**Background**

A consumer toy brand wants a battery dancing robot for children of three and over, made under contract and sold in supermarkets and online. Switched on, it shuffles forward over a table, swings its arms, turns its head, plays a tune and flashes its eyes and chest. Children will hold it back, twist its arms and head, and drop it.

**Goals**

- Legs, arms and head move together, with at least one full leg cycle a second.
- It travels at 20 mm/s or more on a smooth table.
- It runs for 4 hours on one set of alkaline AA cells, at 4.5 V and about 2 W.
- A child can set the arms and head by hand, and the toy still works afterwards.
- Volume is 200,000 a year. The factory cost is at most US$4.50, packed, without cells.

**Constraints**

- Standing with its arms down, at any point of its step, it fits within 150 mm wide, 100 mm deep and 210 mm high.
- It weighs at most 400 g with cells.
- Cells are IEC LR6, up to 14.5 mm across and 50.5 mm long. A parent changes them.
- It meets EN 71-1, EN 62115 and ASTM F963. The battery cover opens only with a tool, and its fastener stays with the cover.
- A held limb, a jammed drive or a reversed cell does no damage and makes nothing hot.
- Parts that a child can grip withstand a 90 N pull. The toy survives drops from 0.85 m on to a hard floor.
- No screws show from the front.
- Use is indoors and dry.

**Design reasoning**

**What a child does to it**

Walking on a table is the light load. The heavy ones come from hands: a leg held while the toy runs, an arm forced round, the head twisted, a fall. So I size the drive for walking at the full 400 g, and let each joint give way before something breaks.

**Feet that stay on the table**

A robot that lifts its feet must first bring its weight over one of them. With two boots side by side, 55 mm between centres, the body would have to lean about 28 mm sideways at each step. That needs another motion, and a fall is likely. I keep both boots down and let them slide in turn.

Each boot has two rollers that turn one way only. A roller's axle lies in a slot with 1 mm of travel. When the boot pushes back, the table drags the roller forward on to a fixed tooth and it locks; when the boot swings forward, the roller slides off the tooth and turns. The soft tyres are 12 mm across, and the sole rides 1.6 mm up. It reaches 21 mm ahead of the front axle, so the toe touches after about 4° of pitch.

Each leg is a parallelogram of two links, 10 mm apart and 55 mm from hip to ankle, which keeps the sole level.

**One crank for five motions**

Separate motors for legs, arms and head would allow a freer dance, but each needs a reducer, wires and a driver. At US$4.50 I take one 130-size motor and let the legs drive the rest.

A crank pin with 3 mm throw runs in a slot of each front link, 19 mm above the hip. The link rocks by asin(3/19) = 9.1°, and the boot moves 8.7 mm each way. The two cranks stand half a turn apart. A peg higher on each link rocks a fork on the arm by 17 to 20° each way, against its leg. A ball on top of the left link moves a fork on the neck and turns the head about 17° each way.

Now the torque. If one boot carries all 3.9 N with a grip of 0.8, it pushes with 3.1 N. Over 55 mm that is 172 N mm at the hip. The leverage is worst with the crank pin at its lowest, 16 mm above the hip: 172 × 3/16 = 32 mN m at the crank. I allow 8 more for arms and head, so 40. The motor gives 1 mN m at 7,500 rpm. Four gear stages, 10:32, 11:32, 11:32 and 11:38, make 93.6:1. At 85 % a stage that leaves 49 mN m at 80 rpm.

Three stages would need wheels of about 50 teeth, 26 mm across, where mine of 32 teeth measure 17. The three compound wheels are alike and come from one mould.

**Joints that give way**

The output wheel drives the crank shaft through six teeth with 45° flanks, held in by a 6 N spring. At a mean radius of 4.8 mm and a friction of 0.3 they slip at 6 × 4.8 × 1.3/0.7 = 53 mN m, just above what the motor gives steadily. I plan for up to 63. A held boot then feels 6 to 8 N at mid-stroke.

Each arm is clamped on an O-ring and slips at about 50 N mm. A held arm asks 21 mN m of the crank, so by itself it slips before the clutch does; on top of the full walking load, either may go first. A lug stops the arm 135° back and 115° forward. Forward comes sooner because the turning head brings its ear toward the rising hand. The head sits on a spring detent that lets go at about 70 N mm, and a second lug stops it at 30° each way, so the wires in the neck can't be twisted off.

The hip pins are 3 mm steel. Only 2.2 mm of each is pressed into the gearbox, with the link's load 4.4 mm further out, so in a fall a pin could lever itself loose. A slotted rib of the torso therefore carries its outer end.

**Cells behind the gearbox**

The gearbox fills the front of the torso, and three cells must fit behind it. Upright, their bay would be 54.6 mm high and reach down to where the torso's back is only about 27 mm behind the seam. The cells alone need 27.4. Laid crosswise, one above another, they take 43.8 mm of height and leave room below for the door's latch and screw.

The door has two tongues, a spring latch and an M2 screw. The screw's thread can't fall back through the door's hole.

The torso is then full, so board, speaker and switch go in the head. The eye lamps stand on the board. Six wires, for supply, motor and chest lamp, pass through a 15.6 mm bore in the neck. No two plugs on the board are alike, so a swap is unlikely.

A resettable fuse on the minus contact holds 0.75 A and trips at 1.3 A; a stalled motor brings the draw to 1.5 A. At 40 °C inside the torso it still holds about 0.75 × 0.8 = 0.6 A, where a 0.5 A fuse would hold 0.4 A, less than the 0.45 A that the toy draws. I take a 16 V type, because its disc is only 6.9 mm across and fits beside the bay. Ribs in the bay keep a reversed cell's flat end off its contact, and a diode guards the board as well.

**Shells that are also bearings**

At 200,000 a year every plastic piece is injection moulded. Shells are ABS with 1.7 mm walls and about 1° of draft. Lens and hands are clear red polycarbonate, the visor smoked. Links, gears, levers and neck hub are acetal, which runs well on steel. Pins and shaft are headed or bought, and the contacts are stamped.

I part head and torso in the plane of the shoulder axles and the neck. Each torso half then carries half of the shoulder and neck bearings, without separate bushes. The shells' screws enter from behind, and on the boots from the inner side.

The gearbox is closed first, and the finished legs are pinned to it. This chassis is screwed into the front torso shell. Arm levers and neck hub are hooked over their pegs and swung into their half bearings, and the back goes on. Arms, head, cells and door follow. Parents only open the door. A repairer meets 28 equal 2.3 × 8 screws and two shorter ones.

**Check against the brief**

Two changes below are still open: a faster motor winding and a stall cut-out on the board. Neither is in the model that follows. Release waits for the cut-out, for the buyer's answer on the leg cycle, and for the costing, tests and weak spots named below.

- Leg cycle: 1.3 a second with 3.9 V at the motor, so met on fresh cells. As they fade it falls below one, and the goal is missed: at 1 V a cell the motor gets about 2.4 V, and 1.3 × 2.4/3.9 leaves 0.8 at best. One a second needs at least 3.0 V there, or 1.2 V a cell, which alkaline cells at 0.45 A pass by about half their life; how soon is to be tested. Will the buyer accept that for half of the four hours or more? If not, a faster motor winding has to be worked out, which the board holds at just over one cycle a second, as the four hours leave no charge to spare. It needs a fuse for its higher current on fading cells, and its running time is to be tested too.
- Travel: two strokes of 17.4 mm a turn give 46 mm/s. Up to 3.7 mm lost at each catch leaves 36, before slip. At 1 V a cell, 0.8 cycles a second leave only 2 × 13.7 × 0.8 = 22, so slip may take it below the 20 asked; the faster winding would mend that too. To be tested.
- Running time: 0.45 A × 4.5 V = 2.0 W. Four hours take 1.8 Ah, close to what alkaline cells give at that drain. To be tested.
- Setting by hand: provided for; the slip torques are to be tested.
- Volume: suits the chosen processes. Cost: not costed, so the US$4.50 isn't shown; pieces, assembly and packing have to be priced before release. The single motor, the shared wheels and the common screw serve it.
- Size: met, at 130 × 92 × 190 mm with the right hand swung fully forward.
- Mass: my budget is 300 g with cells, under the 400 allowed. To be weighed.
- Cells and cover: met. Three LR6 cells of 14.5 mm take 43.5 of the bay's 43.8 mm, one of 50.5 mm leaves 3.75 for its spring, and the cover needs a screwdriver and keeps its screw.
- Held limb, jam, reversed cell: clutch, fuse, ribs and diode are there for it; temperatures are to be tested, and so is whether the fuse holds at 0.45 A in a warm room. I expect so, as it has 0.6 A at 40 °C. A stall on half-empty cells is the harder case: at 1.2 V a cell it draws only about 1.5 × 3.6/4.5 = 1.2 A, which may not trip a cool fuse. So the board must sense a stall and switch the motor off. How hot the motor then gets is to be tested too.
- Pull, drop and the three standards: to be tested.
- Screws out of sight from the front: met.
- Indoor, dry use: met. Nothing is sealed.
- Tune and lights: provided for.

Four weak spots remain. The clutch's slip torque depends on friction and lies close above the drive's. Near the ends of a stroke the crank is at dead centre, so a held leg feels more than 8 N. The motor pinion has only about 1 mm of acetal under its teeth and is pressed on. In the boot, the rear link passes a screw boss by about 0.5 mm. All four stay open: the clutch spring has to be set by trial, and the links and pins worked out for the clutch's full torque near dead centre, the pinion for creep and splitting, and the boss's gap for play and tolerances.

design.py (build123d, millimetres) builds the pieces and their assembly, and ends with product, the parts list, where each made piece names the folder of its shop programs. Its other words: bodies: what moves as one, the first standing still; joins: how the copies of a body hold; joints: a tree, each at 0 in the pose drawn; stops: copies that meet at the end of a range; loops: pins that close a linkage; couples: gears, screws, belts and cables; followers: pushed along until they touch; rolls: how it runs on the floor; cables: drawn only; order: each copy with the way it comes from, and how far; show: about six seconds of the product at work; along: threaded on before the wire is fixed; pushed: stays until it is moved on; limbs: a latch, tab or flap that bends as part of its piece; yearly: how many are made in a year; spec: the ratings, loads, sizes and flows of such a product; turn: leaves its place by turning; drives: what moves each axis; tools: tool points with their payload. Part 1 of 3:

FILE: design.py
"""Battery dancing toy robot. One motor shuffles both legs, swings both arms and turns the head; it faces -y."""

import math
from bisect import bisect
from functools import cache
from itertools import accumulate

from build123d import *


# Mouldings and screws
WALL, DRAFT = 1.7, 0.8
SHUT_OFF = 3.5  # the lean of a window's edges, beyond which the mould's halves shut on each other
INSIDE_R, ROOT_R = 0.8, 0.5  # inside corners between walls, and at the roots of ribs
LIP_R = 0.35  # blunts the lip of a screw well that opens on a steep face
GATE_ROOM = 0.45  # more play over the top edges of visor and lens, where their gates' stubs stand
TONGUE, REBATE, LAP = 0.95, 0.8, 0.8  # the lap at the seams of head and torso
SCREW_D, PILOT_D, CLEAR_D = 2.3, 1.9, 2.5
BOSS_D, WELL_D, TUBE_D = 4.8, 4.8, 7.6
SPIGOT, SCREW_SEAT = 1.0, 2.6  # a boss enters its tube by SPIGOT; the screw's head bears at SCREW_SEAT
LINE_DEPTH = 0.35
WIRE_D, CLIP_PIN_D, CLIP_L = 1.0, 1.8, 3.0  # two pins grip a wire

# Head, about its centre
HEAD_Z, HEAD_R, HEAD_UP, HEAD_DOWN, HEAD_FULL = 157.5, 42.0, 32.5, 31.0, 2.12
NECK_Z, COLLAR_R, NECK_SLOPE = 130.0, 25.3, 0.03
NECK_R, NECK_BORE_R, NECK_FLANGE_R, NECK_SEAT_R, NECK_HUB_Z = 9.5, 7.8, 12.5, 11.0, 118.0
FORK_Z, FORK_T, FORK_REACH, PRONG = 120.4, 2.8, 26.5, 2.4
DETENT_W, DETENT_T, DETENT_ROOT_Z, DETENT_TIP_R = 5.0, 1.4, 120.0, 11.8
HEAD_LUG, HEAD_LUG_L, HEAD_LUG_Z, HEAD_STOP = (17.0, 20.4), 4.0, 128.0, 30.0  # a hand can turn the head HEAD_STOP degrees each way
HEAD_SCREWS = [(s * x, z) for x, z in ((25.5, 18.5), (26.5, -17.0)) for s in (1, -1)]
GATE_LAND_X, GATE_LAND_Z = COLLAR_R - 3, NECK_Z - HEAD_Z + 0.15
HEAD_JOINT_Y = -10.0  # where the screw bosses meet their tubes
VISOR = ((0, 24.6), (9.5, 24.2), (19, 22.3), (28, 18.6), (34.3, 13.5), (36.6, 7.8), (34.6, 1.5), (28.5, -3.1), (20, -4.7), (13.5, -2.2), (9.5, 1.9), (6, 3.5), (0, 3.7))
VISOR_T, VISOR_SEAT, VISOR_BACK, VISOR_APEX = 1.3, 1.35, 2.9, (0, 15, 22.5)
EYE_X, EYE_Z = 16.0, 8.0
CHIN_HALF, CHIN_TOP, CROWN_LINE_X = 15.0, -12.0, 23.0
EAR_R, EAR_Z, EAR_SEAT_X, EAR_RIM_X, EAR_TIP_X, EAR_FLANGE_R = 13.5, 0.5, 35.5, 41.8, 44.7, 14.8
EAR_STOP_Z, EAR_GUSSET = 7.0, 6.2  # the gussets behind each cap
EAR_COLLAR = ((41.1, 0), (41.1, 13.2), (40.8, 14.5), (38.6, 15.3), (35.8, 17.2), (35.8, 0))  # x and radius
SPEAKER_Z, SPEAKER_Y, SPEAKER_D, SOUND_HOLE_D, SOUND_RINGS = 3.0, 33.3, 27.0, 1.7, (4.5, 8.8)
SWITCH_Z, SWITCH_Y, SWITCH_TRAVEL, SWITCH_SCREW_X = -16.5, 26.2, 3.5, 9.5
SLIDER_W, SLIDER_H, SLIDER_TIP_Y = 8.6, 5.8, 39.3
SLOT_L = SLIDER_W + SWITCH_TRAVEL + 0.7
BOARD_W, BOARD_H, BOARD_T, BOARD_Y, BOARD_Z, BOARD_SCREW = 42.0, 24.0, 1.6, -23.0, 5.5, 8.5
BOARD_CORNER_R, BOARD_HOLE_D = 1.5, 2.7
# No two plugs are alike. Series, poles, pitch, amperes; the socket's length, width and height, and the height over its plug
PLUGS = {"supply": ("JST XH", 2, 2.5, 3, 7.4, 5.75, 7.0, 9.8), "motor": ("JST PH", 3, 2.0, 2, 7.9, 4.5, 6.0, 8.0), "lamp": ("JST ZH", 2, 1.5, 1, 4.5, 3.5, 4.5, 5.6),
         "speaker": ("Molex PicoBlade", 2, 1.25, 1, 4.25, 3.2, 4.2, 5.4), "switch": ("JST PH", 2, 2.0, 2, 5.9, 4.5, 6.0, 8.0)}
SOCKETS = {"supply": (-16.2, -7.5), "motor": (-7.5, -7.5), "lamp": (7.5, -7.5), "speaker": (15.5, -7.5), "switch": (-7.0, 9.0)}  # on the board

# Torso, with heights from the floor. Rows: height, half width, depth front and rear, fullness front and rear
TORSO = ((51, 7, 8, 8, 2, 2), (52, 13.5, 14, 13, 2.1, 2.1), (55, 21, 21, 19.5, 2.2, 2.3), (60, 26.5, 26, 24, 2.4, 2.6), (65.5, 29, 28.3, 26.3, 2.5, 3),
         (70, 31, 29.8, 27.6, 2.5, 3.3), (75, 34.3, 31.5, 29.7, 2.5, 4), (84, 37, 32.3, 31.4, 2.5, 4.3), (94, 37.8, 32.3, 31.5, 2.5, 4.2), (104, 38, 32.3, 31.5, 2.5, 4),
         (114, 38, 32, 31.5, 2.5, 4), (120, 38, 30.8, 31.5, 2.5, 4), (124, 38, 28.9, 31.5, 2.5, 4), (127, 38, 26.5, 31.5, 2.5, 4), (131, 38, 21.5, 31.5, 2.5, 4))
BELT = ((65.5, 30.2, 29.4, 27.3, 2.55, 3.1), (69.5, 30.7, 29.7, 27.6, 2.5, 3.2), (73, 30.8, 29.7, 27.6, 2.5, 3.2))
KEEL = ((45.5, 3.6, 6, 6, 4, 4), (51, 6.2, 10.5, 10.5, 4, 4), (56, 8.5, 14.5, 14.5, 4, 4))
ROOF_Z, ROOF_SLOPE = 127.2, 0.2
BAND_OUT = ((36.5, 132), (36, 125.5), (31, 119.5), (26.3, 112.5), (24.5, 103), (23.3, 92.5), (20.3, 83), (13, 76.3), (0, 73.3))
BAND_IN = ((28.5, 132), (27.6, 127.5), (23.8, 123.3), (20.5, 117), (19.3, 107), (18.7, 98), (16.7, 88), (11, 80), (0, 76.2))
BAND_RISE, PLATE_RISE, SPINE_HALF, WAIST_LINE_Z, SHOULDER_BLEND = 0.5, 1.0, 9.0, 82.0, 1.8
LENS = ((0, 115.3), (11.2, 115.3), (16.7, 108.5), (16.3, 98), (14, 88), (8, 81), (0, 78.5))
LENS_SEAT_Y, LENS_FACE_Y, LENS_CURVE_R, FACET_W, FACET_H, LAMP_Z, LAMP_Y = -29.6, -35.2, 110.0, 4.0, 6.0, 99.3, -27.1
SIDE_SCREWS = [(s * 32.8, 103.0) for s in (1, -1)]
BAY_SCREWS, BAY_JOINT_Y = [(s * 17.5, 112.7) for s in (1, -1)], -13.0
KEEL_SCREW = (0, 52.0)  # its well opens under the pelvis

# Battery bay for three IEC LR6 (AA) cells, 14.5 x 50.5 at most
CELL_D, CELL_L, CELL_PITCH, BAY_Z = 14.3, 50.3, 14.5, 98.2
BAY_HALF_W, BAY_HALF_H, BAY_FLOOR_Y, BAY_WALL, BAY_CORNER_R = 27.3, 21.9, 12.9, 1.6, 1.5
CONTACT_T, CONTACT_W, CONTACT_H, TAIL_W, TAIL_L = 0.3, 10.0, 12.5, 3.0, 5.5
TAIL_HOLE, TAIL_HOLE_D, DIMPLE_D, DIMPLE_H, BARB = (1.6 - TAIL_L, 0), 1.5, 2.4, 0.35, 0.25
BRIDGE_FOOT, EYELET_D, EYELET_H = CELL_D - CONTACT_H, 4.15, 0.75  # an eyelet holds each spring by its end coil
BAY_CLIP, LAMP_CLIP, FUSE_D, FUSE_PITCH, FUSE_LEG = (24.0, 117.5), (0, 108.0), 6.9, 5.1, 7.3
DOOR_T, DOOR_SCREW, DOOR_SEAT_Y, DOOR_TONGUE_X, LATCH_HALF, LATCH_Z, PAD_HALF, PAD_FOOT = 1.6, (-13.5, 72.7), 24.0, 15.0, 5.5, 70.9, 3.8, 67.1
LATCH_T, LATCH_NOSE_Y, LATCH_CATCH_Y, LATCH_BARB, TONGUE_WAY_Y = 1.3, 15.5, 25.4, 1.35, 30.0
DOOR_SCREW_D, DOOR_SCREW_L, WAIST_D, WAIST_L, KEEPER_D, INSERT_D, INSERT_L = 2.0, 8.0, 1.5, 5.2, 1.7, 3.0, 3.0  # the captive M2 screw, and the undersize hole that keeps it in the door
INSERT_Y = DOOR_SEAT_Y + DOOR_T - WAIST_L
CELL_Y, CELL_SPRING_L = BAY_FLOOR_Y + CELL_D / 2, 2 * BAY_HALF_W - DIMPLE_H - CELL_L
BAY_TOP, BAY_BOTTOM = BAY_Z + BAY_HALF_H, BAY_Z - BAY_HALF_H

# Arms, about the centre of the left shoulder ball. Rows: height, inner and outer edge, depths, fullness
SHOULDER_X, SHOULDER_Z, BALL_R, ARM_SEAT_X = 51.2, 114.5, 13.5, -13.0
UPPER_ARM = ((12, -6.2), (9.2, -11.4), (8.1, -12.4), (8.1, -14.2), (7.6, -14.5), (7.4, -17), (5.7, -18), (5.4, -25))
UPPER_ARM_BORE = ((10.5, -5.4), (7.8, -10.4), (6.5, -11.7), (6.3, -13.6), (6.0, -14.4), (5.7, -16), (4.1, -17.1), (3.8, -25))
FOREARM = ((-48, -3, 10.6, 7.2, 7.2, 2.1, 2.1), (-39, -7.6, 13, 10.3, 10.3, 2.1, 2.1), (-31, -9.3, 13.8, 11.5, 11.5, 2.1, 2.1), (-23, -7.9, 13.7, 10.4, 10.4, 2.1, 2.1), (-13, -3, 12.5, 6.3, 6.3, 2.1, 2.1))
WRIST_Z = -38.5
CUFF = ((-13, -21), (-13, WRIST_Z), (6.5, WRIST_Z), (17, -50), (17, -11.5), (7, -21))
BALL_SCREW, CUFF_SCREW = (-2.7, 0.0), (1.0, -29.0)
ARM_SET = {1: 7.0, -1: 14.0}  # degrees by which the left and the right arm are set forward by hand
AXLE_D, AXLE_FLANGE_D, LEVER_L, LEVER_X, LEVER_T, BEARING_RIB_X = 6.0, 8.6, 16.5, 25.4, 2.6, 28.5
ARM_STOP, ARM_FRONT_STOP, STOP_LUG_R = 135.0, 115.0, 5.8  # degrees by which a hand can turn an arm back and forward on its lever, and the lug that stops it
AXLE_FLANGES = ((-16.9, -15.2), (-10.8, -9.3))  # inside the torso's wall and inside the ball's
RING_BORE, RING_CORD, RING_SQUEEZE, RING_X = 3.0, 1.5, 0.2, -7.9  # the O-ring of each arm's friction joint
HAND_NECK, HAND_NECK_T, POCKET_R = (-2.0, 4.0), 4.0, 0.6
PALM = ((-7, -38.7), (-5.6, -46), (-1, -45.6), (2.6, -46.6), (5.4, -50.2), (13.2, -50.2), (12.7, -45.7), (6.3, -38.7))
FINGER = ((5, -49), (5.2, -56.2), (0.8, -58.4), (-2.4, -61.2), (-0.6, -64.8), (4, -62.6), (8.8, -59.6), (10.6, -55.8), (12.2, -49))
THUMB = ((-6, -44.5), (-9, -48.6), (-10.4, -52.6), (-5.6, -57.6), (-3.2, -54.8), (-3.8, -50.8), (0, -45))
KNUCKLE, FINGER_TIP, THUMB_ROOT, THUMB_JOINT = (6.8, -57.8), (-1.4, -62.8), (-5.8, -42.2), (-6.6, -53.6)
THUMB_BANDS, PALM_PIPS = (((-7.5, -45.8), (-1.6, -48.2)), ((-9.2, -48.2), (-3.2, -50.6))), ((0.8, -42.4), (8.2, -46.2))

# Legs. Each is a parallelogram of two links; the front one is rocked by a crank pin
LEG_X, LINK_W, HIP_Y, HIP_Z, LINK_PITCH, ANKLE_Z = 23.5, 8.5, -2.5, 75.0, 10.0, 20.0
HIP_PIN_D, HIP_EYE_R, ANKLE_PIN_D, ANKLE_PIN_L, ANKLE_PIN_END, ANKLE_EYE_R = 3.0, 3.3, 3.0, 30.0, -14.0, 3.6
RUN, PIN_RUN = 0.25, 0.1  # play of a moulded bore on a moulded pin, and on a steel one
HIP_SEAT_X, HIP_COLLAR_X = LEG_X - LINK_W / 2 - 0.15, LEG_X + LINK_W / 2 + 0.15
HIP_TIP_D, HIP_TIP_L, HIP_COLLAR_D, HIP_COLLAR_T, SADDLE_T, SADDLE_H = 2.6, 2.2, 5.0, 1.0, 2.0, 6.5
BAR, TRUSS_TOP, TRUSS_PITCH, TRUSS_CELLS, TRUSS_RIB, BLADE_T = (1.0, 4.6), -4.8, 11.5, 4, 1.2, 3.0
HAUNCH, BLADE_W = (-2.7, -36.0), 9.8  # a drive link deepens toward the hip: its face there, and where that runs out
SHANK, REAR_CELLS = (1.9, -33.0), 2  # inside the boot a rear link is a plain bar, clear of the calf screw's boss: its face there, and where that begins
CRANK_Z, THROW, DRIVE_PIN_D, PEG_Z, FINGER_Z, FINGER_BALL_D = 94.0, 3.0, 3.4, 102.5, 121.8, 4.4
LEG_L, REAR_HIP_Y, ARM_LEAN = HIP_Z - ANKLE_Z, HIP_Y + LINK_PITCH, math.degrees(math.atan2(-HIP_Y, SHOULDER_Z - PEG_Z))

# Boots: x runs aft, y inward from the seam. Rows: height, front, rear, depth outer and inner, fullness
BOOT_X, SOLE_Z, SHIN_TOP, SHIN_SLOPE = 27.5, 1.6, 49.3, 0.25
FOOT = ((-1, -35.6, 31.6, 19.6, 19.6, 3.6, 3.6), (8, -35.3, 31.4, 19.4, 19.4, 3.6, 3.6), (15, -34.3, 30.8, 18.5, 18.5, 3.4, 3.4), (20, -31, 29, 16, 16, 3.2, 3.2),
        (22.5, -26, 25.5, 10.5, 10.5, 3, 3), (23.3, -19, 19, 4, 4, 2.6, 2.6))
SHIN = ((14, -13.8, 18.5, 15, 17.3, 2.8, 3), (30, -13, 17.3, 13.3, 17.1, 2.8, 3), (40, -12.2, 16.2, 10.5, 16.9, 2.8, 3), (54, -10.3, 14.3, 4.8, 16.6, 2.8, 3))
WELT = ((-40, -3), (36, -3), (36, 4.4), (-7, 5.2), (-7.5, 12), (-9.5, 26), (-18, 26), (-15.5, 17), (-10.5, 5.3), (-27, 5.6), (-31.5, 8.6), (-40, 8.6))
DISC, DISC_R, DISC_FACE = (5.0, 17.0), 12.3, 20.6
BARRELS = ((-10.5, 20.5, 10.0, 9.5), (17.0, 19.5, 8.8, 8.0))  # instep and heel: centre, radius, half width
LINK_GAP = (BOOT_X - LEG_X - LINK_W / 2, BOOT_X - LEG_X + LINK_W / 2)
HEEL_SCREW, CALF_SCREW = (25.6, 9.2, 0.0), (11.5, 38.0, 8.8)
BOOT_SCREWS = ((-27.3, 9.2, 0.0), HEEL_SCREW, (-7.7, 38.0, 8.8), CALF_SCREW)  # place, and where boss and tube meet
ROLLERS, ROLLER_R, ROLLER_W, ROLLER_RIBS, ROLLER_SHIFT, ROLLER_AXLE_L = (-14.5, 16.0), 5.0, 10.0, 14, 1.0, 20.0
TYRE_R, TYRE_W, TYRE_SEAT_D, TYRE_BORE, TYRE_GAP = 6.0, 4.4, 7.6, 7.3, 0.5  # the tyre lies TYRE_GAP outside the boot's seam

# Gearbox, in the plane (y, z) of the robot; its own z runs to the robot's left. 10:32, 11:32, 11:32, 11:38 = 93.6 to 1
MODULE, SHIFT, BACKLASH, PRESSURE = 0.5, 0.3, 0.06, math.radians(20)
MOTOR_TEETH, PINION_TEETH, WHEEL_TEETH, OUTPUT_TEETH = 10, 11, 32, 38
WHEEL_W, PINION_W, OUTPUT_W, STAGE_STEP, FIRST_WHEEL_X, PIN_D, PIN_L = 2.2, 3.6, 2.6, 3.0, 12.4, 2.0, 14.0
CASE = ((10, 58.5), (10, 106.6), (-12, 106.6), (-25.5, 95.5), (-25.5, 73.5), (-12.5, 58.5))
CASE_HALF, CASE_WALL, CASE_END, CASE_CORNER_R, CASE_FLOOR_R = 18.5, 1.5, 1.8, 6.0, 0.6
CASE_SCREWS, CASE_PEGS, LUG_T = ((-20.4, 62.8), (11.5, 59.0), (HIP_Y, 109.8)), ((7.6, 84.5), (-16.4, 66.9)), 2.0
MOUNT_X, MOUNT_Y, MOUNT_Z, MOUNT_T = 11.0, -16.0, 109.5, 2.0
MOTOR, MOTOR_FACE_X, MOTOR_TAG = (HIP_Y, 68.0), 8.5, (-7.8, 2.3)
MOTOR_BOSS_D, MOTOR_BOSS_L, END_BOSS_D, END_BOSS_FLAT, MOTOR_SHAFT_OUT, MOTOR_PINION_L = 6.15, 1.7, 10.0, 3.9, 9.5, 7.0
SHAFT_D, SHAFT_L, SHAFT_FLAT, CLUTCH_SEAT_D, WHEEL_SEAT_D, SHAFT_COLLAR_D, SHAFT_COLLAR_T = 3.0, 41.0, 0.9, 3.2, 3.7, 5.6, 1.0
HUB_D, HUB_X, BEARING_L, CLUTCH_R, CLUTCH_T, CLUTCH_L, DOGS, DOG_H = 6.6, 15.3, 3.0, 6.3, 2.4, 5.4, 6, 0.8
CRANK, OUTPUT_X, MOTOR_CLIP = (HIP_Y, CRANK_Z), FIRST_WHEEL_X - 3 * STAGE_STEP - 0.7, (-15.0, 94.0)
SPRING_SEAT_X, FLAT_X = HUB_X - BEARING_L - SHAFT_COLLAR_T - 0.4, HUB_X + 0.3
CLUTCH_SPRING_L = SPRING_SEAT_X - OUTPUT_X - OUTPUT_W


def apart(a, b):
    """Centre distance of two gears. Under load the play of their bores adds 0.1."""
    return MODULE * (a + b) / 2


def toward(origin, length, angle):
    return origin[0] + length * math.cos(math.radians(angle)), origin[1] + length * math.sin(math.radians(angle))


def bearing(a, b):
    return math.degrees(math.atan2(b[1] - a[1], b[0] - a[0]))


def gear_pins():
    """The three pins: above the motor, ahead of it, and where the third wheel meets both its neighbours."""
    step, last = apart(PINION_TEETH, WHEEL_TEETH), apart(PINION_TEETH, OUTPUT_TEETH)
    first = toward(MOTOR, apart(MOTOR_TEETH, WHEEL_TEETH), 90)
    second = toward(first, step, 175)
    span = math.dist(second, CRANK)
    return first, second, toward(second, step, bearing(second, CRANK) + math.degrees(math.acos((step**2 + span**2 - last**2) / (2 * step * span))))


PINS, HIPS = gear_pins(), [(y, HIP_Z) for y in (HIP_Y, REAR_HIP_Y)]
WHEEL_X = [FIRST_WHEEL_X - k * STAGE_STEP for k in range(3)]
PIN_TOP = [min(x + WHEEL_W + 4.2, CASE_HALF - 1.2) for x in WHEEL_X]


# ---------------------------------------------------------------- Plain and drafted solids

SLOPE, SHUT_SLOPE, BORE_SLOPE = math.tan(math.radians(DRAFT)), math.tan(math.radians(SHUT_OFF)), 0.011


def slab(x0, x1, y0, y1, z0, z1):
    return Solid.make_box(abs(x1 - x0), abs(y1 - y0), abs(z1 - z0), Plane((min(x0, x1), min(y0, y1), min(z0, z1))))


def beyond(y, side):
    """All that lies past the plane at y, on that side."""
    return slab(-150, 150, y, side * 150, -150, 250)


def rod(d, a, b, grow=0.0):
    """A round bar from a to b, d across at a; its radius grows by `grow` for each millimetre."""
    way = Vector(b) - Vector(a)
    start = Plane(a, z_dir=way)
    return Solid.make_cone(d / 2, d / 2 + grow * way.length, way.length, start) if grow else Solid.make_cylinder(d / 2, way.length, start)


def post(d, at, tip, root, grow=SLOPE):
    """A boss or core pin along y at (x, z), d across at its tip."""
    return rod(d, (at[0], tip, at[1]), (at[0], root, at[1]), grow)


def pillar(d, at, tip, root, grow=SLOPE):
    """The same along z, at (x, y)."""
    return rod(d, (*at, tip), (*at, root), grow)


def grown(points, by):
    """A closed outline moved outward."""
    ring = [Vector(*p) for p in points]
    turn = math.copysign(1, sum(a.X * b.Y - a.Y * b.X for a, b in zip(ring, ring[1:] + ring[:1])))
    out = []
    for a, b, c in zip(ring[-1:] + ring[:-1], ring, ring[1:] + ring[:1]):
        u, v = (b - a).normalized(), (c - b).normalized()
        p = b + Vector(u.Y + v.Y, -u.X - v.X) * (turn * by / (1 + u.dot(v)))
        out.append((p.X, p.Y))
    return out


def both_sides(half):
    """A symmetric outline from its right half."""
    return [*half, *((-x, z) for x, z in reversed(half) if x)]


def lifted(half, by):
    """A half outline that starts at its top, with that top raised."""
    return [(x, z + by * (z == half[0][1])) for x, z in half]


def outline(points, y, corners=None):
    """A closed wire through points (x, z). It is a polygon, or a curve that breaks only at the listed corners."""
    spots = [Vector(x, y, z) for x, z in points]
    if corners is None:
        return Wire.make_polygon(spots)
    if not corners:
        return Wire([Edge.make_spline(spots, periodic=True)])
    runs = [(spots * 2)[a:b + 1] for a, b in zip(corners, [*corners[1:], corners[0] + len(spots)])]
    return Wire([Edge.make_spline(run) if len(run) > 2 else Edge.make_line(*run) for run in runs])


def prism(points, tip, root, by=0.0, grow=SLOPE, corners=None):
    """An outline (x, z), moved out by `by`, drawn along y from tip to root with draft."""
    wires = [outline(grown(points, by + grow * abs(y - tip)), y, corners) for y in (tip, root)]
    if corners is not None:
        return Solid.make_loft(wires, ruled=True)
    a, b = ([Vector(x, y, z) for x, z in grown(points, by + grow * abs(y - tip))] for y in (tip, root))
    sides = [Face(Wire.make_polygon([a[k - 1], a[k], b[k], b[k - 1]])) for k in range(len(a))]
    return Solid(Shell([*sides, *map(Face, wires)])).fix()


def rib(x0, x1, z0, z1, tip, root, grow=SLOPE):
    return prism(((x0, z0), (x1, z0), (x1, z1), (x0, z1)), tip, root, grow=grow)


def window(points, y, tip, root):
    """An opening along y that has the outline (x, z) at `y`, and narrows toward its tip by the lean of a shut-off."""
    return prism(points, tip, root, -SHUT_SLOPE * abs(y - tip), SHUT_SLOPE)


def panel(half_w, z0, z1, r, tip, root):
    """A drafted rectangle with round corners, along y."""
    def wire(y):
        by = SLOPE * abs(y - tip)
        with BuildSketch(Plane.XZ.offset(-y), mode=Mode.PRIVATE) as shape:
            with Locations((0, (z0 + z1) / 2)):
                RectangleRounded(2 * (half_w + by), z1 - z0 + 2 * by, r + by)
        return shape.sketch.wire()

    return Solid.make_loft([wire(tip), wire(root)], ruled=True)


def turned(profile, side=0):
    """A closed profile (r, z) or wire, turned about z: all round, or the half on one side of y = 0."""
    wire = profile if isinstance(profile, Wire) else outline(profile, 0)
    return Solid.revolve(Face(wire), 180 if side else 360, Axis((0, 0, 0), (0, 0, side or 1)))


def turned_y(profile, at):
    """A closed profile (r, y), turned about the line along y through (x, z)."""
    face = Face(Wire.make_polygon([(at[0], y, at[1] - r) for r, y in profile]))
    return Solid.revolve(face, 360, Axis((at[0], 0, at[1]), (0, 1, 0)))


def clip_pins(at, axis):
    """The places of the two pins of a wire clip; they stand apart along the first or the second axis."""
    return [tuple(v + s * (CLIP_PIN_D + 0.95 * WIRE_D) / 2 * (k == axis) for k, v in enumerate(at)) for s in (1, -1)]


def pilot(at, way, depth):
    """The hole for a tapping screw, with its lead-in."""
    at, way = Vector(at), Vector(way)
    return rod(PILOT_D, at, at + way * depth, -BORE_SLOPE) + rod(SCREW_D + 0.2, at - way * 0.1, at + way * 0.6, -0.7)


def boss(at, joint=0.0):
    """The front half of a screwed joint along y."""
    return post(BOSS_D, at, joint + SPIGOT, -45)


def boss_hole(at, joint=0.0, depth=14.0):
    return pilot((at[0], joint + SPIGOT, at[1]), (0, -1, 0), depth)


def tube(at, joint=0.0):
    """The rear half of it."""
    return post(TUBE_D, at, joint, 50)


def tube_holes(at, joint=0.0, lead=0.4):
    """The seat for the boss, the screw's clearance and its well."""
    seat, mouth, floor = BOSS_D / 2 + 0.12, joint + SPIGOT, joint + SCREW_SEAT
    return turned_y([(0, joint - 0.1), (seat + lead, joint - 0.1), (seat, joint + 0.3), (seat, mouth), (CLEAR_D / 2, mouth), (CLEAR_D / 2, floor),
                     (WELL_D / 2, floor), (WELL_D / 2 + 45 * SLOPE, floor + 45), (0, floor + 45)], at)


def well_lips(shell, places):
    """The long edges in which the screw wells meet the skin."""
    on_well = lambda p, at: abs(math.dist((p.X, p.Z), at) - WELL_D / 2) < 0.7
    curves = [edge for edge in shell.edges().filter_by(GeomType.BSPLINE) if edge.length > 2 * WELL_D]
    return [edge for edge in curves for at in places if all(on_well(edge @ t, at) for t in (0, 0.3, 0.7))]


# ---------------------------------------------------------------- Sculpted halves

def section(z, lo, hi, deep, full, lean, side):
    """Half a rounded outline at height z, from lo to hi in x. It starts 1 behind the seam and leans in for draft."""
    mid, half, high = (lo + hi) / 2, (hi - lo) / 2, deep + 1
    lean = min(lean * high, 0.5 * half)
    turns = [k * math.pi / 400 for k in range(401)]
    rise = [abs(math.sin(t)) ** (2 / full) if 0 < k < 400 else 0 for k, t in enumerate(turns)]
    fine = [Vector(mid + (half - lean * r) * math.copysign(abs(math.cos(t)) ** (2 / full), math.cos(t)), side * (high * r - 1), z) for t, r in zip(turns, rise)]
    run = [0, *accumulate((b - a).length for a, b in zip(fine, fine[1:]))]
    spots = [(bisect(run, s := run[-1] * k / 14) - 1, s) for k in range(1, 14)]
    points = [fine[0], *(fine[i] + (fine[i + 1] - fine[i]) * ((s - run[i]) / (run[i + 1] - run[i])) for i, s in spots), fine[-1]]
    ways = [Vector(-lean, way * side * high, 0).normalized() * (run[-1] / 14) for way in (1, -1)]
    return Wire([Edge.make_spline(points, ways, parameters=list(range(15)), scale=False), Edge.make_line(fine[-1], fine[0])])


def even(rows, count):
    """Rows at even steps, on curves that pass through the given ones without overshoot."""
    steps = [math.hypot(b[0] - a[0], max(abs(v - u) for u, v in zip(a[1:5], b[1:5]))) for a, b in zip(rows, rows[1:])]
    rates = [[(v - u) / h for u, v in zip(a, b)] for a, b, h in zip(rows, rows[1:], steps)]
    slopes = [rates[0], *([2 * p * q / (p + q) if p * q > 0 else 0 for p, q in zip(a, b)] for a, b in zip(rates, rates[1:])), rates[-1]]
    out = []
    for i in range(count):
        s, k = i * sum(steps) / (count - 1), 0
        while k < len(steps) - 1 and s > steps[k]:
            s, k = s - steps[k], k + 1
        t, h = s / steps[k], steps[k]
        out.append([(1 + 2 * t) * (1 - t) ** 2 * a + t * (1 - t) ** 2 * h * p + t * t * (3 - 2 * t) * b + t * t * (t - 1) * h * q
                    for a, b, p, q in zip(rows[k], rows[k + 1], slopes[k], slopes[k + 1])])
    return out


@cache
def sculpted(rows, side, wall, count):
    """The half of a smooth body on one side of y = 0, `wall` inside its skin. Rows with one width are symmetric."""
    rows, wires, own = even([r if len(r) == 7 else (r[0], -r[1], *r[1:]) for r in rows], count), [], side > 0
    for k, row in enumerate(rows):
        a, b = rows[max(k - 1, 0)], rows[min(k + 1, count - 1)]
        tilts = [math.atan2(way * (b[i] - a[i]), b[0] - a[0]) for i, way in ((1, -1), (2, 1), (3 + own, 1))]
        mean = sum(tilts) / 3
        back = [wall * (math.cos(t) + (math.sin(t) - math.sin(mean)) * math.tan(t)) for t in tilts]
        lean = 0.022 * min(1 / math.cos(mean), 4)
        wires.append(section(row[0] + wall * math.sin(mean), row[1] + back[0], row[2] - back[1], row[3 + own] - back[2], row[5 + own], lean, side))
    return Solid.make_loft(wires)


def within(body, side, features):
    """Bosses and ribs, ended inside the wall of a half shell."""
    outside = beyond(0, side) - body
    return [solid for feature in features for solid in (feature - outside).solids()]


# ---------------------------------------------------------------- Head

NECK = NECK_Z - HEAD_Z


def head_profile(wall):
    """Half the head's section, `wall` inside its skin: floor, collar and the curve up to the crown."""
    def skin(t):
        c, s = math.cos(t), math.sin(t)
        return Vector(HEAD_R * abs(c) ** (2 / HEAD_FULL), 0, (HEAD_UP if s > 0 else -HEAD_DOWN) * abs(s) ** (2 / HEAD_FULL))

    def inside(t):
        way = (skin(t + 0.01) - skin(t - 0.01)).normalized()
        return skin(t) + Vector(-way.Z, 0, way.X) * wall

    start = -math.acos((COLLAR_R / HEAD_R) ** (HEAD_FULL / 2))
    curve = [*(inside(start + (math.pi / 2 - start) * k / 12) for k in range(12)), Vector(0, 0, HEAD_UP - wall)]
    first = (skin(start + 0.01) - skin(start - 0.01)).normalized()
    floor = NECK + 0.05 - NECK_R * NECK_SLOPE + wall
    rest = [curve[-1], Vector(0, 0, floor), Vector(curve[0].X, 0, floor + curve[0].X * NECK_SLOPE), curve[0]]
    run = [0, *accumulate((b - a).length for a, b in zip(curve, curve[1:]))]
    profile = Wire([Edge.make_spline(curve, [first, Vector(-1, 0, 0)], parameters=run, scale=False), *(Edge.make_line(a, b) for a, b in zip(rest, rest[1:]))])
    if wall == WALL:
        face = Face(profile)
        return face.fillet_2d(INSIDE_R, [face.vertices().sort_by_distance(rest[2])[0]]).outer_wire()
    return profile


@cache
def head_body(side, wall=0.0):
    return turned(head_profile(wall), side)


def head_rim(wall, y0, y1):
    """The head's section at the seam, `wall` inside its skin, from y0 to y1."""
    half = Face(head_profile(wall))
    return Solid.extrude((half + half.mirror(Plane.YZ)).faces()[0].moved(Location((0, y0, 0))), (0, y1 - y0, 0))


def head_notches():
    """The seats of the ear caps and of the neck hub, with the notch for its detent, half in each shell."""
    ears = [rod(2 * EAR_R + 0.3, (s * (EAR_SEAT_X - 1), 0, EAR_Z), (s * 70, 0, EAR_Z)) for s in (1, -1)]
    notch = Wire.make_polygon([(-DETENT_TIP_R + u, s * v, NECK - 4) for u, v, s in ((1.2, 1.19, 1), (-0.1, 0.16, 1), (-0.1, 0.16, -1), (1.2, 1.19, -1))])
    return [*ears, rod(2 * NECK_SEAT_R + RUN, (0, 0, NECK + 4), (0, 0, NECK - 30)), Solid.extrude(Face(notch), (0, 0, 8))]


def head_half(side):
    """What both shells share: the skin, and the seats of the ears and the neck."""
    with BuildPart() as half:
        add(head_body(side))
        # A low collar stands round each ear
        add([Solid.revolve(Face(outline([(s * x, EAR_Z + r) for x, r in EAR_COLLAR], 0)), 180, Axis((0, 0, EAR_Z), (-side, 0, 0))) for s in (1, -1)])
        if side > 0:
            add(head_rim(TONGUE, -LAP, 0))
            add([head_body(side, WALL), head_rim(WALL, -2 * LAP, 0)], mode=Mode.SUBTRACT)
        else:
            add(head_body(side, WALL), mode=Mode.SUBTRACT)
            add(head_rim(REBATE, -LAP - 0.1, 1), mode=Mode.SUBTRACT)
        # Each ear cap's flange lies between a pad and a rib, which two gussets back up
        pads = [rib(s * EAR_SEAT_X, s * 45, -22, 22, side * (LAP + 0.3) * (side < 0), side * 30) for s in (1, -1)]
        face, out, inside = EAR_SEAT_X - 1.8, EAR_STOP_Z + 0.6, EAR_STOP_Z - 0.6
        channel = both_sides(((out, face), (out, face - EAR_GUSSET), (inside, face - EAR_GUSSET), (inside, face - 1.3)))
        stops = [prism([(s * x, EAR_Z + z) for z, x in channel], side * (EAR_R - 3.5), side * 30) for s in (1, -1)]
        add([stop & head_body(side, 1.2) for stop in stops])
        fillet(half.edges(Select.NEW), ROOT_R)
        add([pad & head_body(side, 1.2) for pad in pads])
        add(head_notches(), mode=Mode.SUBTRACT)
    return half.part


def visor_cone(by, lift=0.0):
    """The visor's outline on the skin, moved out by `by`. It leans in toward a point behind it, so that it leaves no feather edge."""
    def on_skin(p):
        radius = HEAD_R * (1 - abs(p.Z / (HEAD_UP if p.Z > 0 else HEAD_DOWN)) ** HEAD_FULL) ** (1 / HEAD_FULL)
        return Vector(p.X, -math.sqrt(radius**2 - p.X**2), p.Z)

    rim, apex = outline(grown(both_sides(lifted(VISOR, lift)), by), 0, ()), Vector(VISOR_APEX)
    rays = [on_skin(rim @ (k / 48)) - apex for k in range(48)]
    spots = lambda y: [apex + ray * ((y - apex.Y) / ray.Y) for ray in rays]
    return Solid.make_loft([outline([(p.X, p.Z) for p in spots(y)], y, (6, 18, 30, 42)) for y in (HEAD_JOINT_Y - 0.8, -44)], ruled=True)


def oval(at, w, h, tip, root, grow=SLOPE):
    """A drafted slot with round ends, along y."""
    def wire(y):
        r, reach = h / 2 + grow * abs(y - tip), (w - h) / 2
        spot = lambda u, v: Vector(at[0] + u, y, at[1] + v)
        ends = [Edge.make_three_point_arc(spot(s * reach, -s * r), spot(s * (reach + r), 0), spot(s * reach, s * r)) for s in (1, -1)]
        return Wire([ends[0], Edge.make_line(spot(reach, r), spot(-reach, r)), ends[1], Edge.make_line(spot(-reach, -r), spot(reach, -r))])

    return Solid.make_loft([wire(tip), wire(root)], ruled=True)


@cache
def make_head_front():
    board_posts = [(0, BOARD_Z + s * BOARD_SCREW) for s in (1, -1)]
    with BuildPart() as shell:
        add(head_half(-1))
        # The visor lies flush in a recess, whose floor has a window for each eye lamp
        ears = [rod(2 * EAR_FLANGE_R + 0.2, (s * (EAR_SEAT_X - 1.75), 0, EAR_Z), (s * 50, 0, EAR_Z)) for s in (1, -1)]
        add((visor_cone(2.4) & head_body(-1, 0.6)).cut(head_body(-1, VISOR_BACK), *ears))
        add(visor_cone(0.25, GATE_ROOM) - head_body(-1, VISOR_SEAT), mode=Mode.SUBTRACT)
        add([oval((s * EYE_X, EYE_Z), 21, 13, -20, -46) for s in (1, -1)], mode=Mode.SUBTRACT)
        add(within(head_body(-1, 1.52), -1, [*(boss(at, HEAD_JOINT_Y) for at in HEAD_SCREWS), *(post(BOSS_D, at, BOARD_Y, -45) for at in board_posts)]))
        add([*(boss_hole(at, HEAD_JOINT_Y, 10 if at[1] > 0 else 11.8) for at in HEAD_SCREWS), *(pilot((x, BOARD_Y, z), (0, -1, 0), depth) for (x, z), depth in zip(board_posts, (12, 16.5)))], mode=Mode.SUBTRACT)
        # A lug under the floor meets the ends of a window in the torso's deck, so that a hand can't twist the wires off
        add(rib(-HEAD_LUG[1], -HEAD_LUG[0], HEAD_LUG_Z - HEAD_Z, NECK + 0.9, -HEAD_LUG_L, 0))
        # Panel line round the chin
        with BuildSketch(Plane.XZ.offset(15)):
            with Locations((0, CHIN_TOP - 15)):
                RectangleRounded(2 * CHIN_HALF + 1, 31, 4.5)
                RectangleRounded(2 * CHIN_HALF - 1, 29, 3.5, mode=Mode.SUBTRACT)
        line = extrude(amount=30, mode=Mode.PRIVATE) & slab(-30, 30, -50, 0, NECK + 3, 0)
        add(line - head_body(-1, LINE_DEPTH), mode=Mode.SUBTRACT)
    return shell.part


def slider_way():
    return oval((0, SWITCH_Z), SLOT_L, SLIDER_H + 0.5, SWITCH_Y, 46)


@cache
def make_head_rear():
    speaker, switch_posts = (0, SPEAKER_Z), [(s * SWITCH_SCREW_X, SWITCH_Z) for s in (1, -1)]
    with BuildPart() as shell:
        add(head_half(1))
        # Ring seat for the speaker, tunnel for the slider, posts for the switch
        r = SPEAKER_D / 2
        seat = turned_y([(r + 0.4, SPEAKER_Y - 2), (r + 1.4, SPEAKER_Y - 2), (r + 1.6, 45), (r - 1.4, 45), (r - 1.2, SPEAKER_Y), (r + 0.1, SPEAKER_Y)], speaker)
        tunnel = oval((0, SWITCH_Z), SLOT_L + 2.6, SLIDER_H + 3.1, SWITCH_Y + 1.7, 45)
        web = rib(-5.3, 5.3, SWITCH_Z + SLIDER_H / 2 + 0.7, SPEAKER_Z - r - 0.6, SPEAKER_Y - 1.9, 45)
        add(within(head_body(1, 1.2), 1, [*(tube(at, HEAD_JOINT_Y) for at in HEAD_SCREWS), seat]))
        fillet(shell.edges(Select.NEW), ROOT_R)
        add(within(head_body(1, 1.2), 1, [tunnel, web, *(post(BOSS_D, at, SWITCH_Y, 45) for at in switch_posts)]))
        add([*(tube_holes(at, HEAD_JOINT_Y) for at in HEAD_SCREWS), slider_way(), *(pilot((x, SWITCH_Y, z), (0, 1, 0), 6.2) for x, z in switch_posts)], mode=Mode.SUBTRACT)
        with BuildSketch(Plane.XZ.offset(-SPEAKER_Y)):
            with Locations(speaker):
                Circle(SOUND_HOLE_D / 2)
                for radius in SOUND_RINGS:
                    with PolarLocations(radius, 8):
                        Circle(SOUND_HOLE_D / 2)
        extrude(amount=-12, mode=Mode.SUBTRACT)
        # The gate is trimmed on a flat land under the floor, 0.55 above the torso's deck
        add(rib(GATE_LAND_X - 1.5, GATE_LAND_X + 1.5, GATE_LAND_Z, NECK + 1, 2.6, 0))
        # Two panel lines from the crown down the back
        lines = [rib(s * CROWN_LINE_X - 0.4, s * CROWN_LINE_X + 0.4, NECK + 3, 40, -2, 45) for s in (1, -1)]
        add([(line & beyond(0, 1)) - head_body(1, LINE_DEPTH) for line in lines], mode=Mode.SUBTRACT)
        fillet(well_lips(shell, HEAD_SCREWS), LIP_R)
    return shell.part


@cache
def make_visor():
    with BuildPart() as visor:
        add(head_body(-1))
        add(head_body(-1, VISOR_T), mode=Mode.SUBTRACT)
        add(visor_cone(0.1), mode=Mode.INTERSECT)
    return visor.part


@cache
def make_ear_cap():
    """A domed cup along z, which runs out from the middle of the head."""
    back, seat, wall = EAR_SEAT_X - 1.55, EAR_SEAT_X - 0.25, 1.4
    with BuildPart() as cap:
        with BuildSketch(Plane.XZ) as profile:
            with BuildLine():
                Polyline((EAR_R - 1.6, EAR_RIM_X), (EAR_R - 0.7, EAR_RIM_X), (EAR_R - 0.1, EAR_RIM_X - 0.6), (EAR_R, seat), (EAR_FLANGE_R, seat), (EAR_FLANGE_R, back),
                         (EAR_R - wall, back), (EAR_R - wall - 0.1, EAR_RIM_X - wall))
                TangentArc((0, EAR_TIP_X - wall), (EAR_R - wall - 0.1, EAR_RIM_X - wall), tangent=(1, 0))
                Line((0, EAR_TIP_X - wall), (0, EAR_TIP_X))
                TangentArc((0, EAR_TIP_X), (EAR_R - 1.6, EAR_RIM_X), tangent=(1, 0))
            make_face()
            # Radii under the dome and at the root of the flange
            for corner, radius in (((EAR_R - wall, EAR_RIM_X - wall), INSIDE_R), ((EAR_R, seat), ROOT_R)):
                fillet(profile.vertices().sort_by_distance(corner)[0], radius)
        revolve(axis=Axis.Z)
    return cap.part


@cache
def make_switch_slider():
    """A ribbed cap on the switch's lever, along z from the switch's face. Its flange keeps it in the head."""
    length = SLIDER_TIP_Y - SWITCH_Y
    with BuildPart() as slider:
        with BuildSketch(Plane.XY.offset(0.2)):
            SlotOverall(SLIDER_W, SLIDER_H)
        extrude(amount=length - 0.8, taper=DRAFT)
        with BuildSketch(Plane.XY.offset(0.2)):
            RectangleRounded(5, SLIDER_H + 2.4, 1)
        extrude(amount=1.2)
        with BuildSketch(Plane.XY.offset(length - 0.6)):
            with GridLocations(2.1, 0, 3, 1):
                Rectangle(1.1, 4.2)
        extrude(amount=0.6, taper=10)
        with BuildSketch():
            Rectangle(2.94, 2.94)
        extrude(amount=5.2, mode=Mode.SUBTRACT)
        add(pillar(2.8, (0, 0), length - 2.2, 5), mode=Mode.SUBTRACT)
    return slider.part


def neck_bore():
    return pillar(2 * NECK_BORE_R, (0, 0), NECK_HUB_Z - 1, NECK_Z + 40, BORE_SLOPE)


@cache
def make_neck_hub():
    # It turns in the torso's deck, and the head closes round its top. The fork points along y
    r, seat, under, over = NECK_R, NECK_SEAT_R, NECK_Z - WALL - 0.4, NECK_Z + WALL + 0.3
    gap, root = (FINGER_BALL_D + RUN) / 2, DETENT_ROOT_Z
    with BuildPart() as hub:
        with BuildSketch(Plane.XZ):
            Polygon((r - 2, NECK_HUB_Z), (r, NECK_HUB_Z + 0.25), (r, under - 1.9), (NECK_FLANGE_R, under - 1.55), (NECK_FLANGE_R, under - 0.3), (r, under), (r, NECK_Z), (seat, NECK_Z + 0.15),
                    (seat, over), (seat + 2, over + 0.2), (seat + 2, over + 1.5), (r - 2, over + 2.1), align=None)
        revolve(axis=Axis.Z)
        add([slab(-20, 20, s * 8, s * 20, over - 0.1, over + 3) - pillar(2 * seat, (0, 0), over - 1, over + 4, 0) for s in (1, -1)], mode=Mode.SUBTRACT)
        add(rib(-HIP_Y - gap - PRONG, -HIP_Y + gap + PRONG, FORK_Z, FORK_Z + FORK_T, FORK_REACH, 4, BORE_SLOPE))
        add(rib(-HIP_Y - gap, -HIP_Y + gap, FORK_Z - 1, FORK_Z + FORK_T + 1, LEG_X - 4, FORK_REACH + 1, 0.009), mode=Mode.SUBTRACT)
        # A spring finger clicks into the head's notch; it lets go at about 70 N mm, before the linkage is strained
        finger = pillar(2 * (NECK_BORE_R + DETENT_T), (0, 0), root - 1, over - 0.1, 0) & rib(-DETENT_W / 2, DETENT_W / 2, root - 2, over + 1, -r - 1, -5)
        add(rib(-DETENT_W / 2 - 1.2, DETENT_W / 2 + 1.2, root, over + 4, -6, -20) - finger, mode=Mode.SUBTRACT)
        with BuildSketch(Plane.XY.offset(NECK_Z + 0.25)):
            Polygon(*both_sides(((1.2, 0.9 - r), (1.15, 1.2 - DETENT_TIP_R), (0.2, -DETENT_TIP_R)))[::-1], align=None)
        extrude(amount=over - NECK_Z - 0.35, dir=(0, 0, 1))
        add(neck_bore(), mode=Mode.SUBTRACT)
    return hub.part


@cache
def make_board():
    with BuildPart() as board:
        with BuildSketch():
            RectangleRounded(BOARD_W, BOARD_H, BOARD_CORNER_R)
            with GridLocations(0, 2 * BOARD_SCREW, 1, 2):
                Circle(BOARD_HOLE_D / 2, mode=Mode.SUBTRACT)
        extrude(amount=BOARD_T)
    return board.part


# ---------------------------------------------------------------- Torso

def roof(side, wall):
    """What lies under the sloping shoulders."""
    slope = lambda r: ROOF_Z - wall - (r - COLLAR_R) * ROOF_SLOPE
    return turned([(0, 30), (60, 30), (60, slope(60)), (20, slope(20)), (0, slope(20))]).rotate(Axis.Z, -90 * side)


def collar(side, wall):
    """The collar, with the deck that the head turns on. The deck's underside has draft."""
    edge, deck = COLLAR_R - wall, NECK_Z - 0.05 + NECK_R * NECK_SLOPE - wall
    drum = turned([(0, 120), (edge, 120), (edge, deck - edge * NECK_SLOPE), (0, deck)]).rotate(Axis.Z, -90 * side)
    return drum.rotate(Axis((0, 0, deck), (1, 0, 0)), -0.6 * side) if wall == WALL else drum


@cache
def torso_body(side, wall=0.0):
    keel = ((KEEL[0][0] + wall, *KEEL[0][1:]), *KEEL[1:])
    trunk = (sculpted(TORSO, side, wall, 24) & roof(side, wall)).solids()[0]
    if wall < WALL:
        # A blend runs round the edge of the shoulders
        rim = max((edge for edge in trunk.edges() if edge.center().Z > BAY_TOP), key=lambda edge: edge.length)
        trunk = trunk.fillet(SHOULDER_BLEND - wall, [rim])
    return trunk.fuse(collar(side, wall), sculpted(keel, side, wall * 0.9, 4))


def leg_ways(side):
    """The openings in the pelvis through which the leg links swing."""
    half, top, end = LINK_W / 2 + 1.25, BELT[0][0] + 0.2, HIP_Y + LINK_PITCH / 2 + (8.5 if side > 0 else -10.0)
    way = ((LEG_X - half, 40), (45, 40), (45, top), (LEG_X + half, top), (LEG_X + half, 74), (LEG_X - half, 74))
    return [window([(s * x, z) for x, z in way], 0, end, -2 * side) for s in (1, -1)]


def torso_bores():
    """The bearings of both arms and of the neck, half in each shell."""
    arms = [rod(AXLE_D + RUN, (s * (BEARING_RIB_X - 1), 0, SHOULDER_Z), (s * 70, 0, SHOULDER_Z)) for s in (1, -1)]
    return [*arms, rod(2 * NECK_R + 0.4, (0, 0, NECK_Z - 4), (0, 0, NECK_Z + 30))]


def deck_window(side):
    """The lug of the head swings in it."""
    lead, edge = HEAD_LUG_L * (side < 0), HEAD_LUG[1] + 1.6
    a, b = (Vector(r, lead).rotate(Axis.Z, HEAD_STOP) for r in (HEAD_LUG[0] - 0.5, edge))
    rim = [toward((0, 0), edge, bearing((0, 0), (b.X, b.Y)) * k / 3) for k in (2, 1)]
    points = [(a.X - (a.Y + 1.5) * SHUT_SLOPE, -1.5), (a.X, a.Y), (b.X, b.Y), *rim, (edge, -1.5)]
    return Solid.extrude(Face(Wire.make_polygon([(-x, side * y, HEAD_LUG_Z - 0.6) for x, y in points])), (0, 0, 4))


def gearbox_saddles():
    """Two ribs on the bay bear on the gearbox's back and top, and pass a push on the head down to the legs."""
    back, top = CASE[1]
    room = slab(-20, 20, -20, back, 0, top)
    room = room.fillet(CASE_CORNER_R, [room.edges().filter_by(Axis.X).sort_by(Axis((0, 0, 0), (0, 1, 1)))[-1]])
    return [rib(s * 10 - 0.7, s * 10 + 0.7, BAY_BOTTOM + 1, top + 6, back - CASE_CORNER_R - 1.5, BAY_FLOOR_Y - 0.8) - room for s in (1, -1)]


def torso_lap(side):
    """The tongue of the rear shell, or the rebate for it in the front one."""
    return torso_body(side, TONGUE if side > 0 else REBATE) & (slab(-60, 60, -LAP, 0.4, 30, 140) if side > 0 else slab(-60, 60, -LAP - 0.1, 0.5, 30, 140))


def gearbox_cradle(side):
    """Two ribs under the gearbox."""
    top = CASE[0][1] - 0.1
    return [rib(s * 13 - 0.6, s * 13 + 0.6, 45, top, side * 1.2, side * 30) for s in (1, -1)]


def shoulder_ribs(side):
    return [rib(s * BEARING_RIB_X, s * (BEARING_RIB_X + 1.2), SHOULDER_Z - 4.8, SHOULDER_Z + 4.8, 0, side * 35) for s in (1, -1)]


def hip_saddles(side):
    """A slotted rib on each side carries the outer end of a hip pin, and keeps the pin in: the front shell the front pins, the rear shell the rear ones."""
    y, mouth = (REAR_HIP_Y, REAR_HIP_Y - 3) if side > 0 else (HIP_Y, -LAP - 0.2)
    x, r = HIP_COLLAR_X + HIP_COLLAR_T + 0.25, (HIP_PIN_D + PIN_RUN) / 2
    flank = ((y, r), (mouth + side * 0.6, r + 0.03), (mouth - side * 0.1, r + 0.6))
    way = Face(Wire.make_polygon([(-45, u, HIP_Z + v) for u, v in (*flank, *((u, -v) for u, v in reversed(flank)))]))
    slot = Solid.extrude(way, (90, 0, 0)) + rod(2 * r, (-45, y, HIP_Z), (45, y, HIP_Z))
    ribs = [rib(s * x, s * (x + SADDLE_T), HIP_Z - 7, HIP_Z + SADDLE_H, mouth, side * 30) - slot for s in (1, -1)]
    ties = [rib(s * (x - 0.8), s * (x + 1), BAY_BOTTOM - BAY_WALL, HIP_Z + SADDLE_H + 0.5, BAY_FLOOR_Y - BAY_WALL - 0.5, 30) for s in (1, -1)]
    return ribs + ties * (side > 0)

def waist_line():
    """The panel line across the back and the door."""
    return rib(-45, 45, WAIST_LINE_Z - 0.4, WAIST_LINE_Z + 0.4, 1.5, 40) - sculpted(TORSO, 1, LINE_DEPTH, 24)


def band_outline(half):
    points = both_sides(half)
    return prism(points, -40, 2, corners=(0, 1, len(points) - 2, len(points) - 1))


def lens_outline(tip, root, by, lift=0.0):
    points = both_sides(lifted(LENS, lift))[1:]
    return prism(points, tip, root, by, corners=(0, 1, len(points) - 2, len(points) - 1))


@cache
def make_torso_front():
    lamp, mounts = (0, LAMP_Z), [(s * MOUNT_X, MOUNT_Z) for s in (1, -1)]
    with BuildPart() as shell:
        add(torso_body(-1))
        add(sculpted(BELT, -1, 0.0, 3))
        # The breastplate and the U-shaped band round it stand proud, up over the shoulders
        for half, rise in ((BAND_OUT, BAND_RISE), (BAND_IN, PLATE_RISE)):
            add((sculpted(TORSO, -1, -rise, 24) & band_outline(half)) & roof(-1, -0.7 * rise))
        add(beyond(0, -1), mode=Mode.INTERSECT)
        add(torso_body(-1, WALL), mode=Mode.SUBTRACT)
        add(torso_lap(-1), mode=Mode.SUBTRACT)
        # Dish behind the lens, bosses, ribs and the posts of the gearbox
        ties = [rib(x, math.copysign(40, x), z - 0.6, z + 0.6, -LAP - 0.4, -30) for x, z in SIDE_SCREWS]
        add(within(torso_body(-1, REBATE), -1, [
            prism(both_sides(LENS)[1:], LENS_SEAT_Y + 1.5, -36, 2.0), *map(boss, SIDE_SCREWS), boss(KEEL_SCREW), *ties,
            *(boss(at, BAY_JOINT_Y) for at in BAY_SCREWS), *(post(BOSS_D, at, MOUNT_Y - 0.1, -36) for at in mounts), *shoulder_ribs(-1), *gearbox_cradle(-1), *hip_saddles(-1)]))
        add([post(CLIP_PIN_D, at, LENS_SEAT_Y + 1.5 + CLIP_L, LENS_SEAT_Y + 1) for at in clip_pins(LAMP_CLIP, 0)])
        add(lens_outline(LENS_SEAT_Y, -37, 0.15, GATE_ROOM), mode=Mode.SUBTRACT)
        # The lamp stands in a hole between two slots
        add([post(3.2, lamp, -26, -34, 0), *(rib(s * 2.8, s * 4.2, LAMP_Z - 3, LAMP_Z + 1.5, -26, -34, 0) for s in (1, -1))], mode=Mode.SUBTRACT)
        add([*map(boss_hole, SIDE_SCREWS), boss_hole(KEEL_SCREW, 0, 11), *(boss_hole(at, BAY_JOINT_Y, 15) for at in BAY_SCREWS),
             *(pilot((x, MOUNT_Y - 0.1, z), (0, -1, 0), 12.3) for x, z in mounts)], mode=Mode.SUBTRACT)
        add([*leg_ways(-1), *torso_bores(), deck_window(-1)], mode=Mode.SUBTRACT)
    return shell.part


def bay(by=0.0, floor=BAY_FLOOR_Y):
    return panel(BAY_HALF_W + by, BAY_BOTTOM - by, BAY_TOP + by, BAY_CORNER_R + by / 4, floor, 40)


def bay_room():
    """The room for the cells, with two dividers between them."""
    # A radius runs round its floor and their roots, but for the two places where a contact's tail goes through
    dividers = [rib(-BAY_HALF_W + 4, BAY_HALF_W - 4, BAY_Z + s * CELL_PITCH / 2 - 0.65, BAY_Z + s * CELL_PITCH / 2 + 0.65, BAY_FLOOR_Y + 3.8, BAY_FLOOR_Y - 0.5) for s in (1, -1)]
    room = bay().cut(*dividers).solids()[0]
    tails = [slab(s * (BAY_HALF_W - 1), s * BAY_HALF_W, BAY_FLOOR_Y, BAY_FLOOR_Y + 1, z - w / 2, z + w / 2) for s, z, w in contact_places()[:2]]
    return room.fillet(INSIDE_R, room.faces().sort_by(Axis.Y)[0].edges()).fuse(*tails)


def contact_places():
    """Side, middle height and width of the two end contacts and the two bridges."""
    return [(s, BAY_Z + s * CELL_PITCH, CONTACT_W) for s in (1, -1)] + [(s, BAY_Z - s * CELL_PITCH / 2, CONTACT_W + CELL_PITCH) for s in (1, -1)]


def door_lug(by, tip):
    """The lug round the door's screw."""
    x, z = DOOR_SCREW
    return post(7.4 + 2 * by, DOOR_SCREW, tip, 36) + rib(x - 3.4 - by, x + 3.4 + by, z, BAY_BOTTOM + 1.2, tip, 36)


def latch_way():
    """The latch's spring swings in through the notch; only its barbs meet the shoulders on either side."""
    half, notch, shoulder, foot = LATCH_HALF + 0.4, PAD_HALF + 0.5, LATCH_Z - 0.15, PAD_FOOT - 0.6
    return window(both_sides(((half, BAY_BOTTOM + 2), (half, shoulder), (notch, shoulder), (notch, foot))), LATCH_CATCH_Y, BAY_FLOOR_Y, 36)


def insert_seat():
    """The seat of the brass insert, behind a well in which the thread of the undone screw lies free."""
    well, seat = INSERT_D / 2 + 0.5, INSERT_D / 2
    return turned_y([(0, INSERT_Y - INSERT_L - 1.4), (seat, INSERT_Y - INSERT_L - 1.4), (seat, INSERT_Y), (well, INSERT_Y), (well + 0.06, DOOR_SEAT_Y - 0.3),
                     (well + 0.46, DOOR_SEAT_Y + 0.1), (0, DOOR_SEAT_Y + 0.1)], DOOR_SCREW)


def tongue_ways():
    """Slots in the bay's top, through which the mould's core forms the ledges for the door's tongues."""
    return [rib(s * DOOR_TONGUE_X - 2.8, s * DOOR_TONGUE_X + 2.8, BAY_TOP, BAY_TOP + 2.5, TONGUE_WAY_Y, 10, SHUT_SLOPE) for s in (1, -1)]
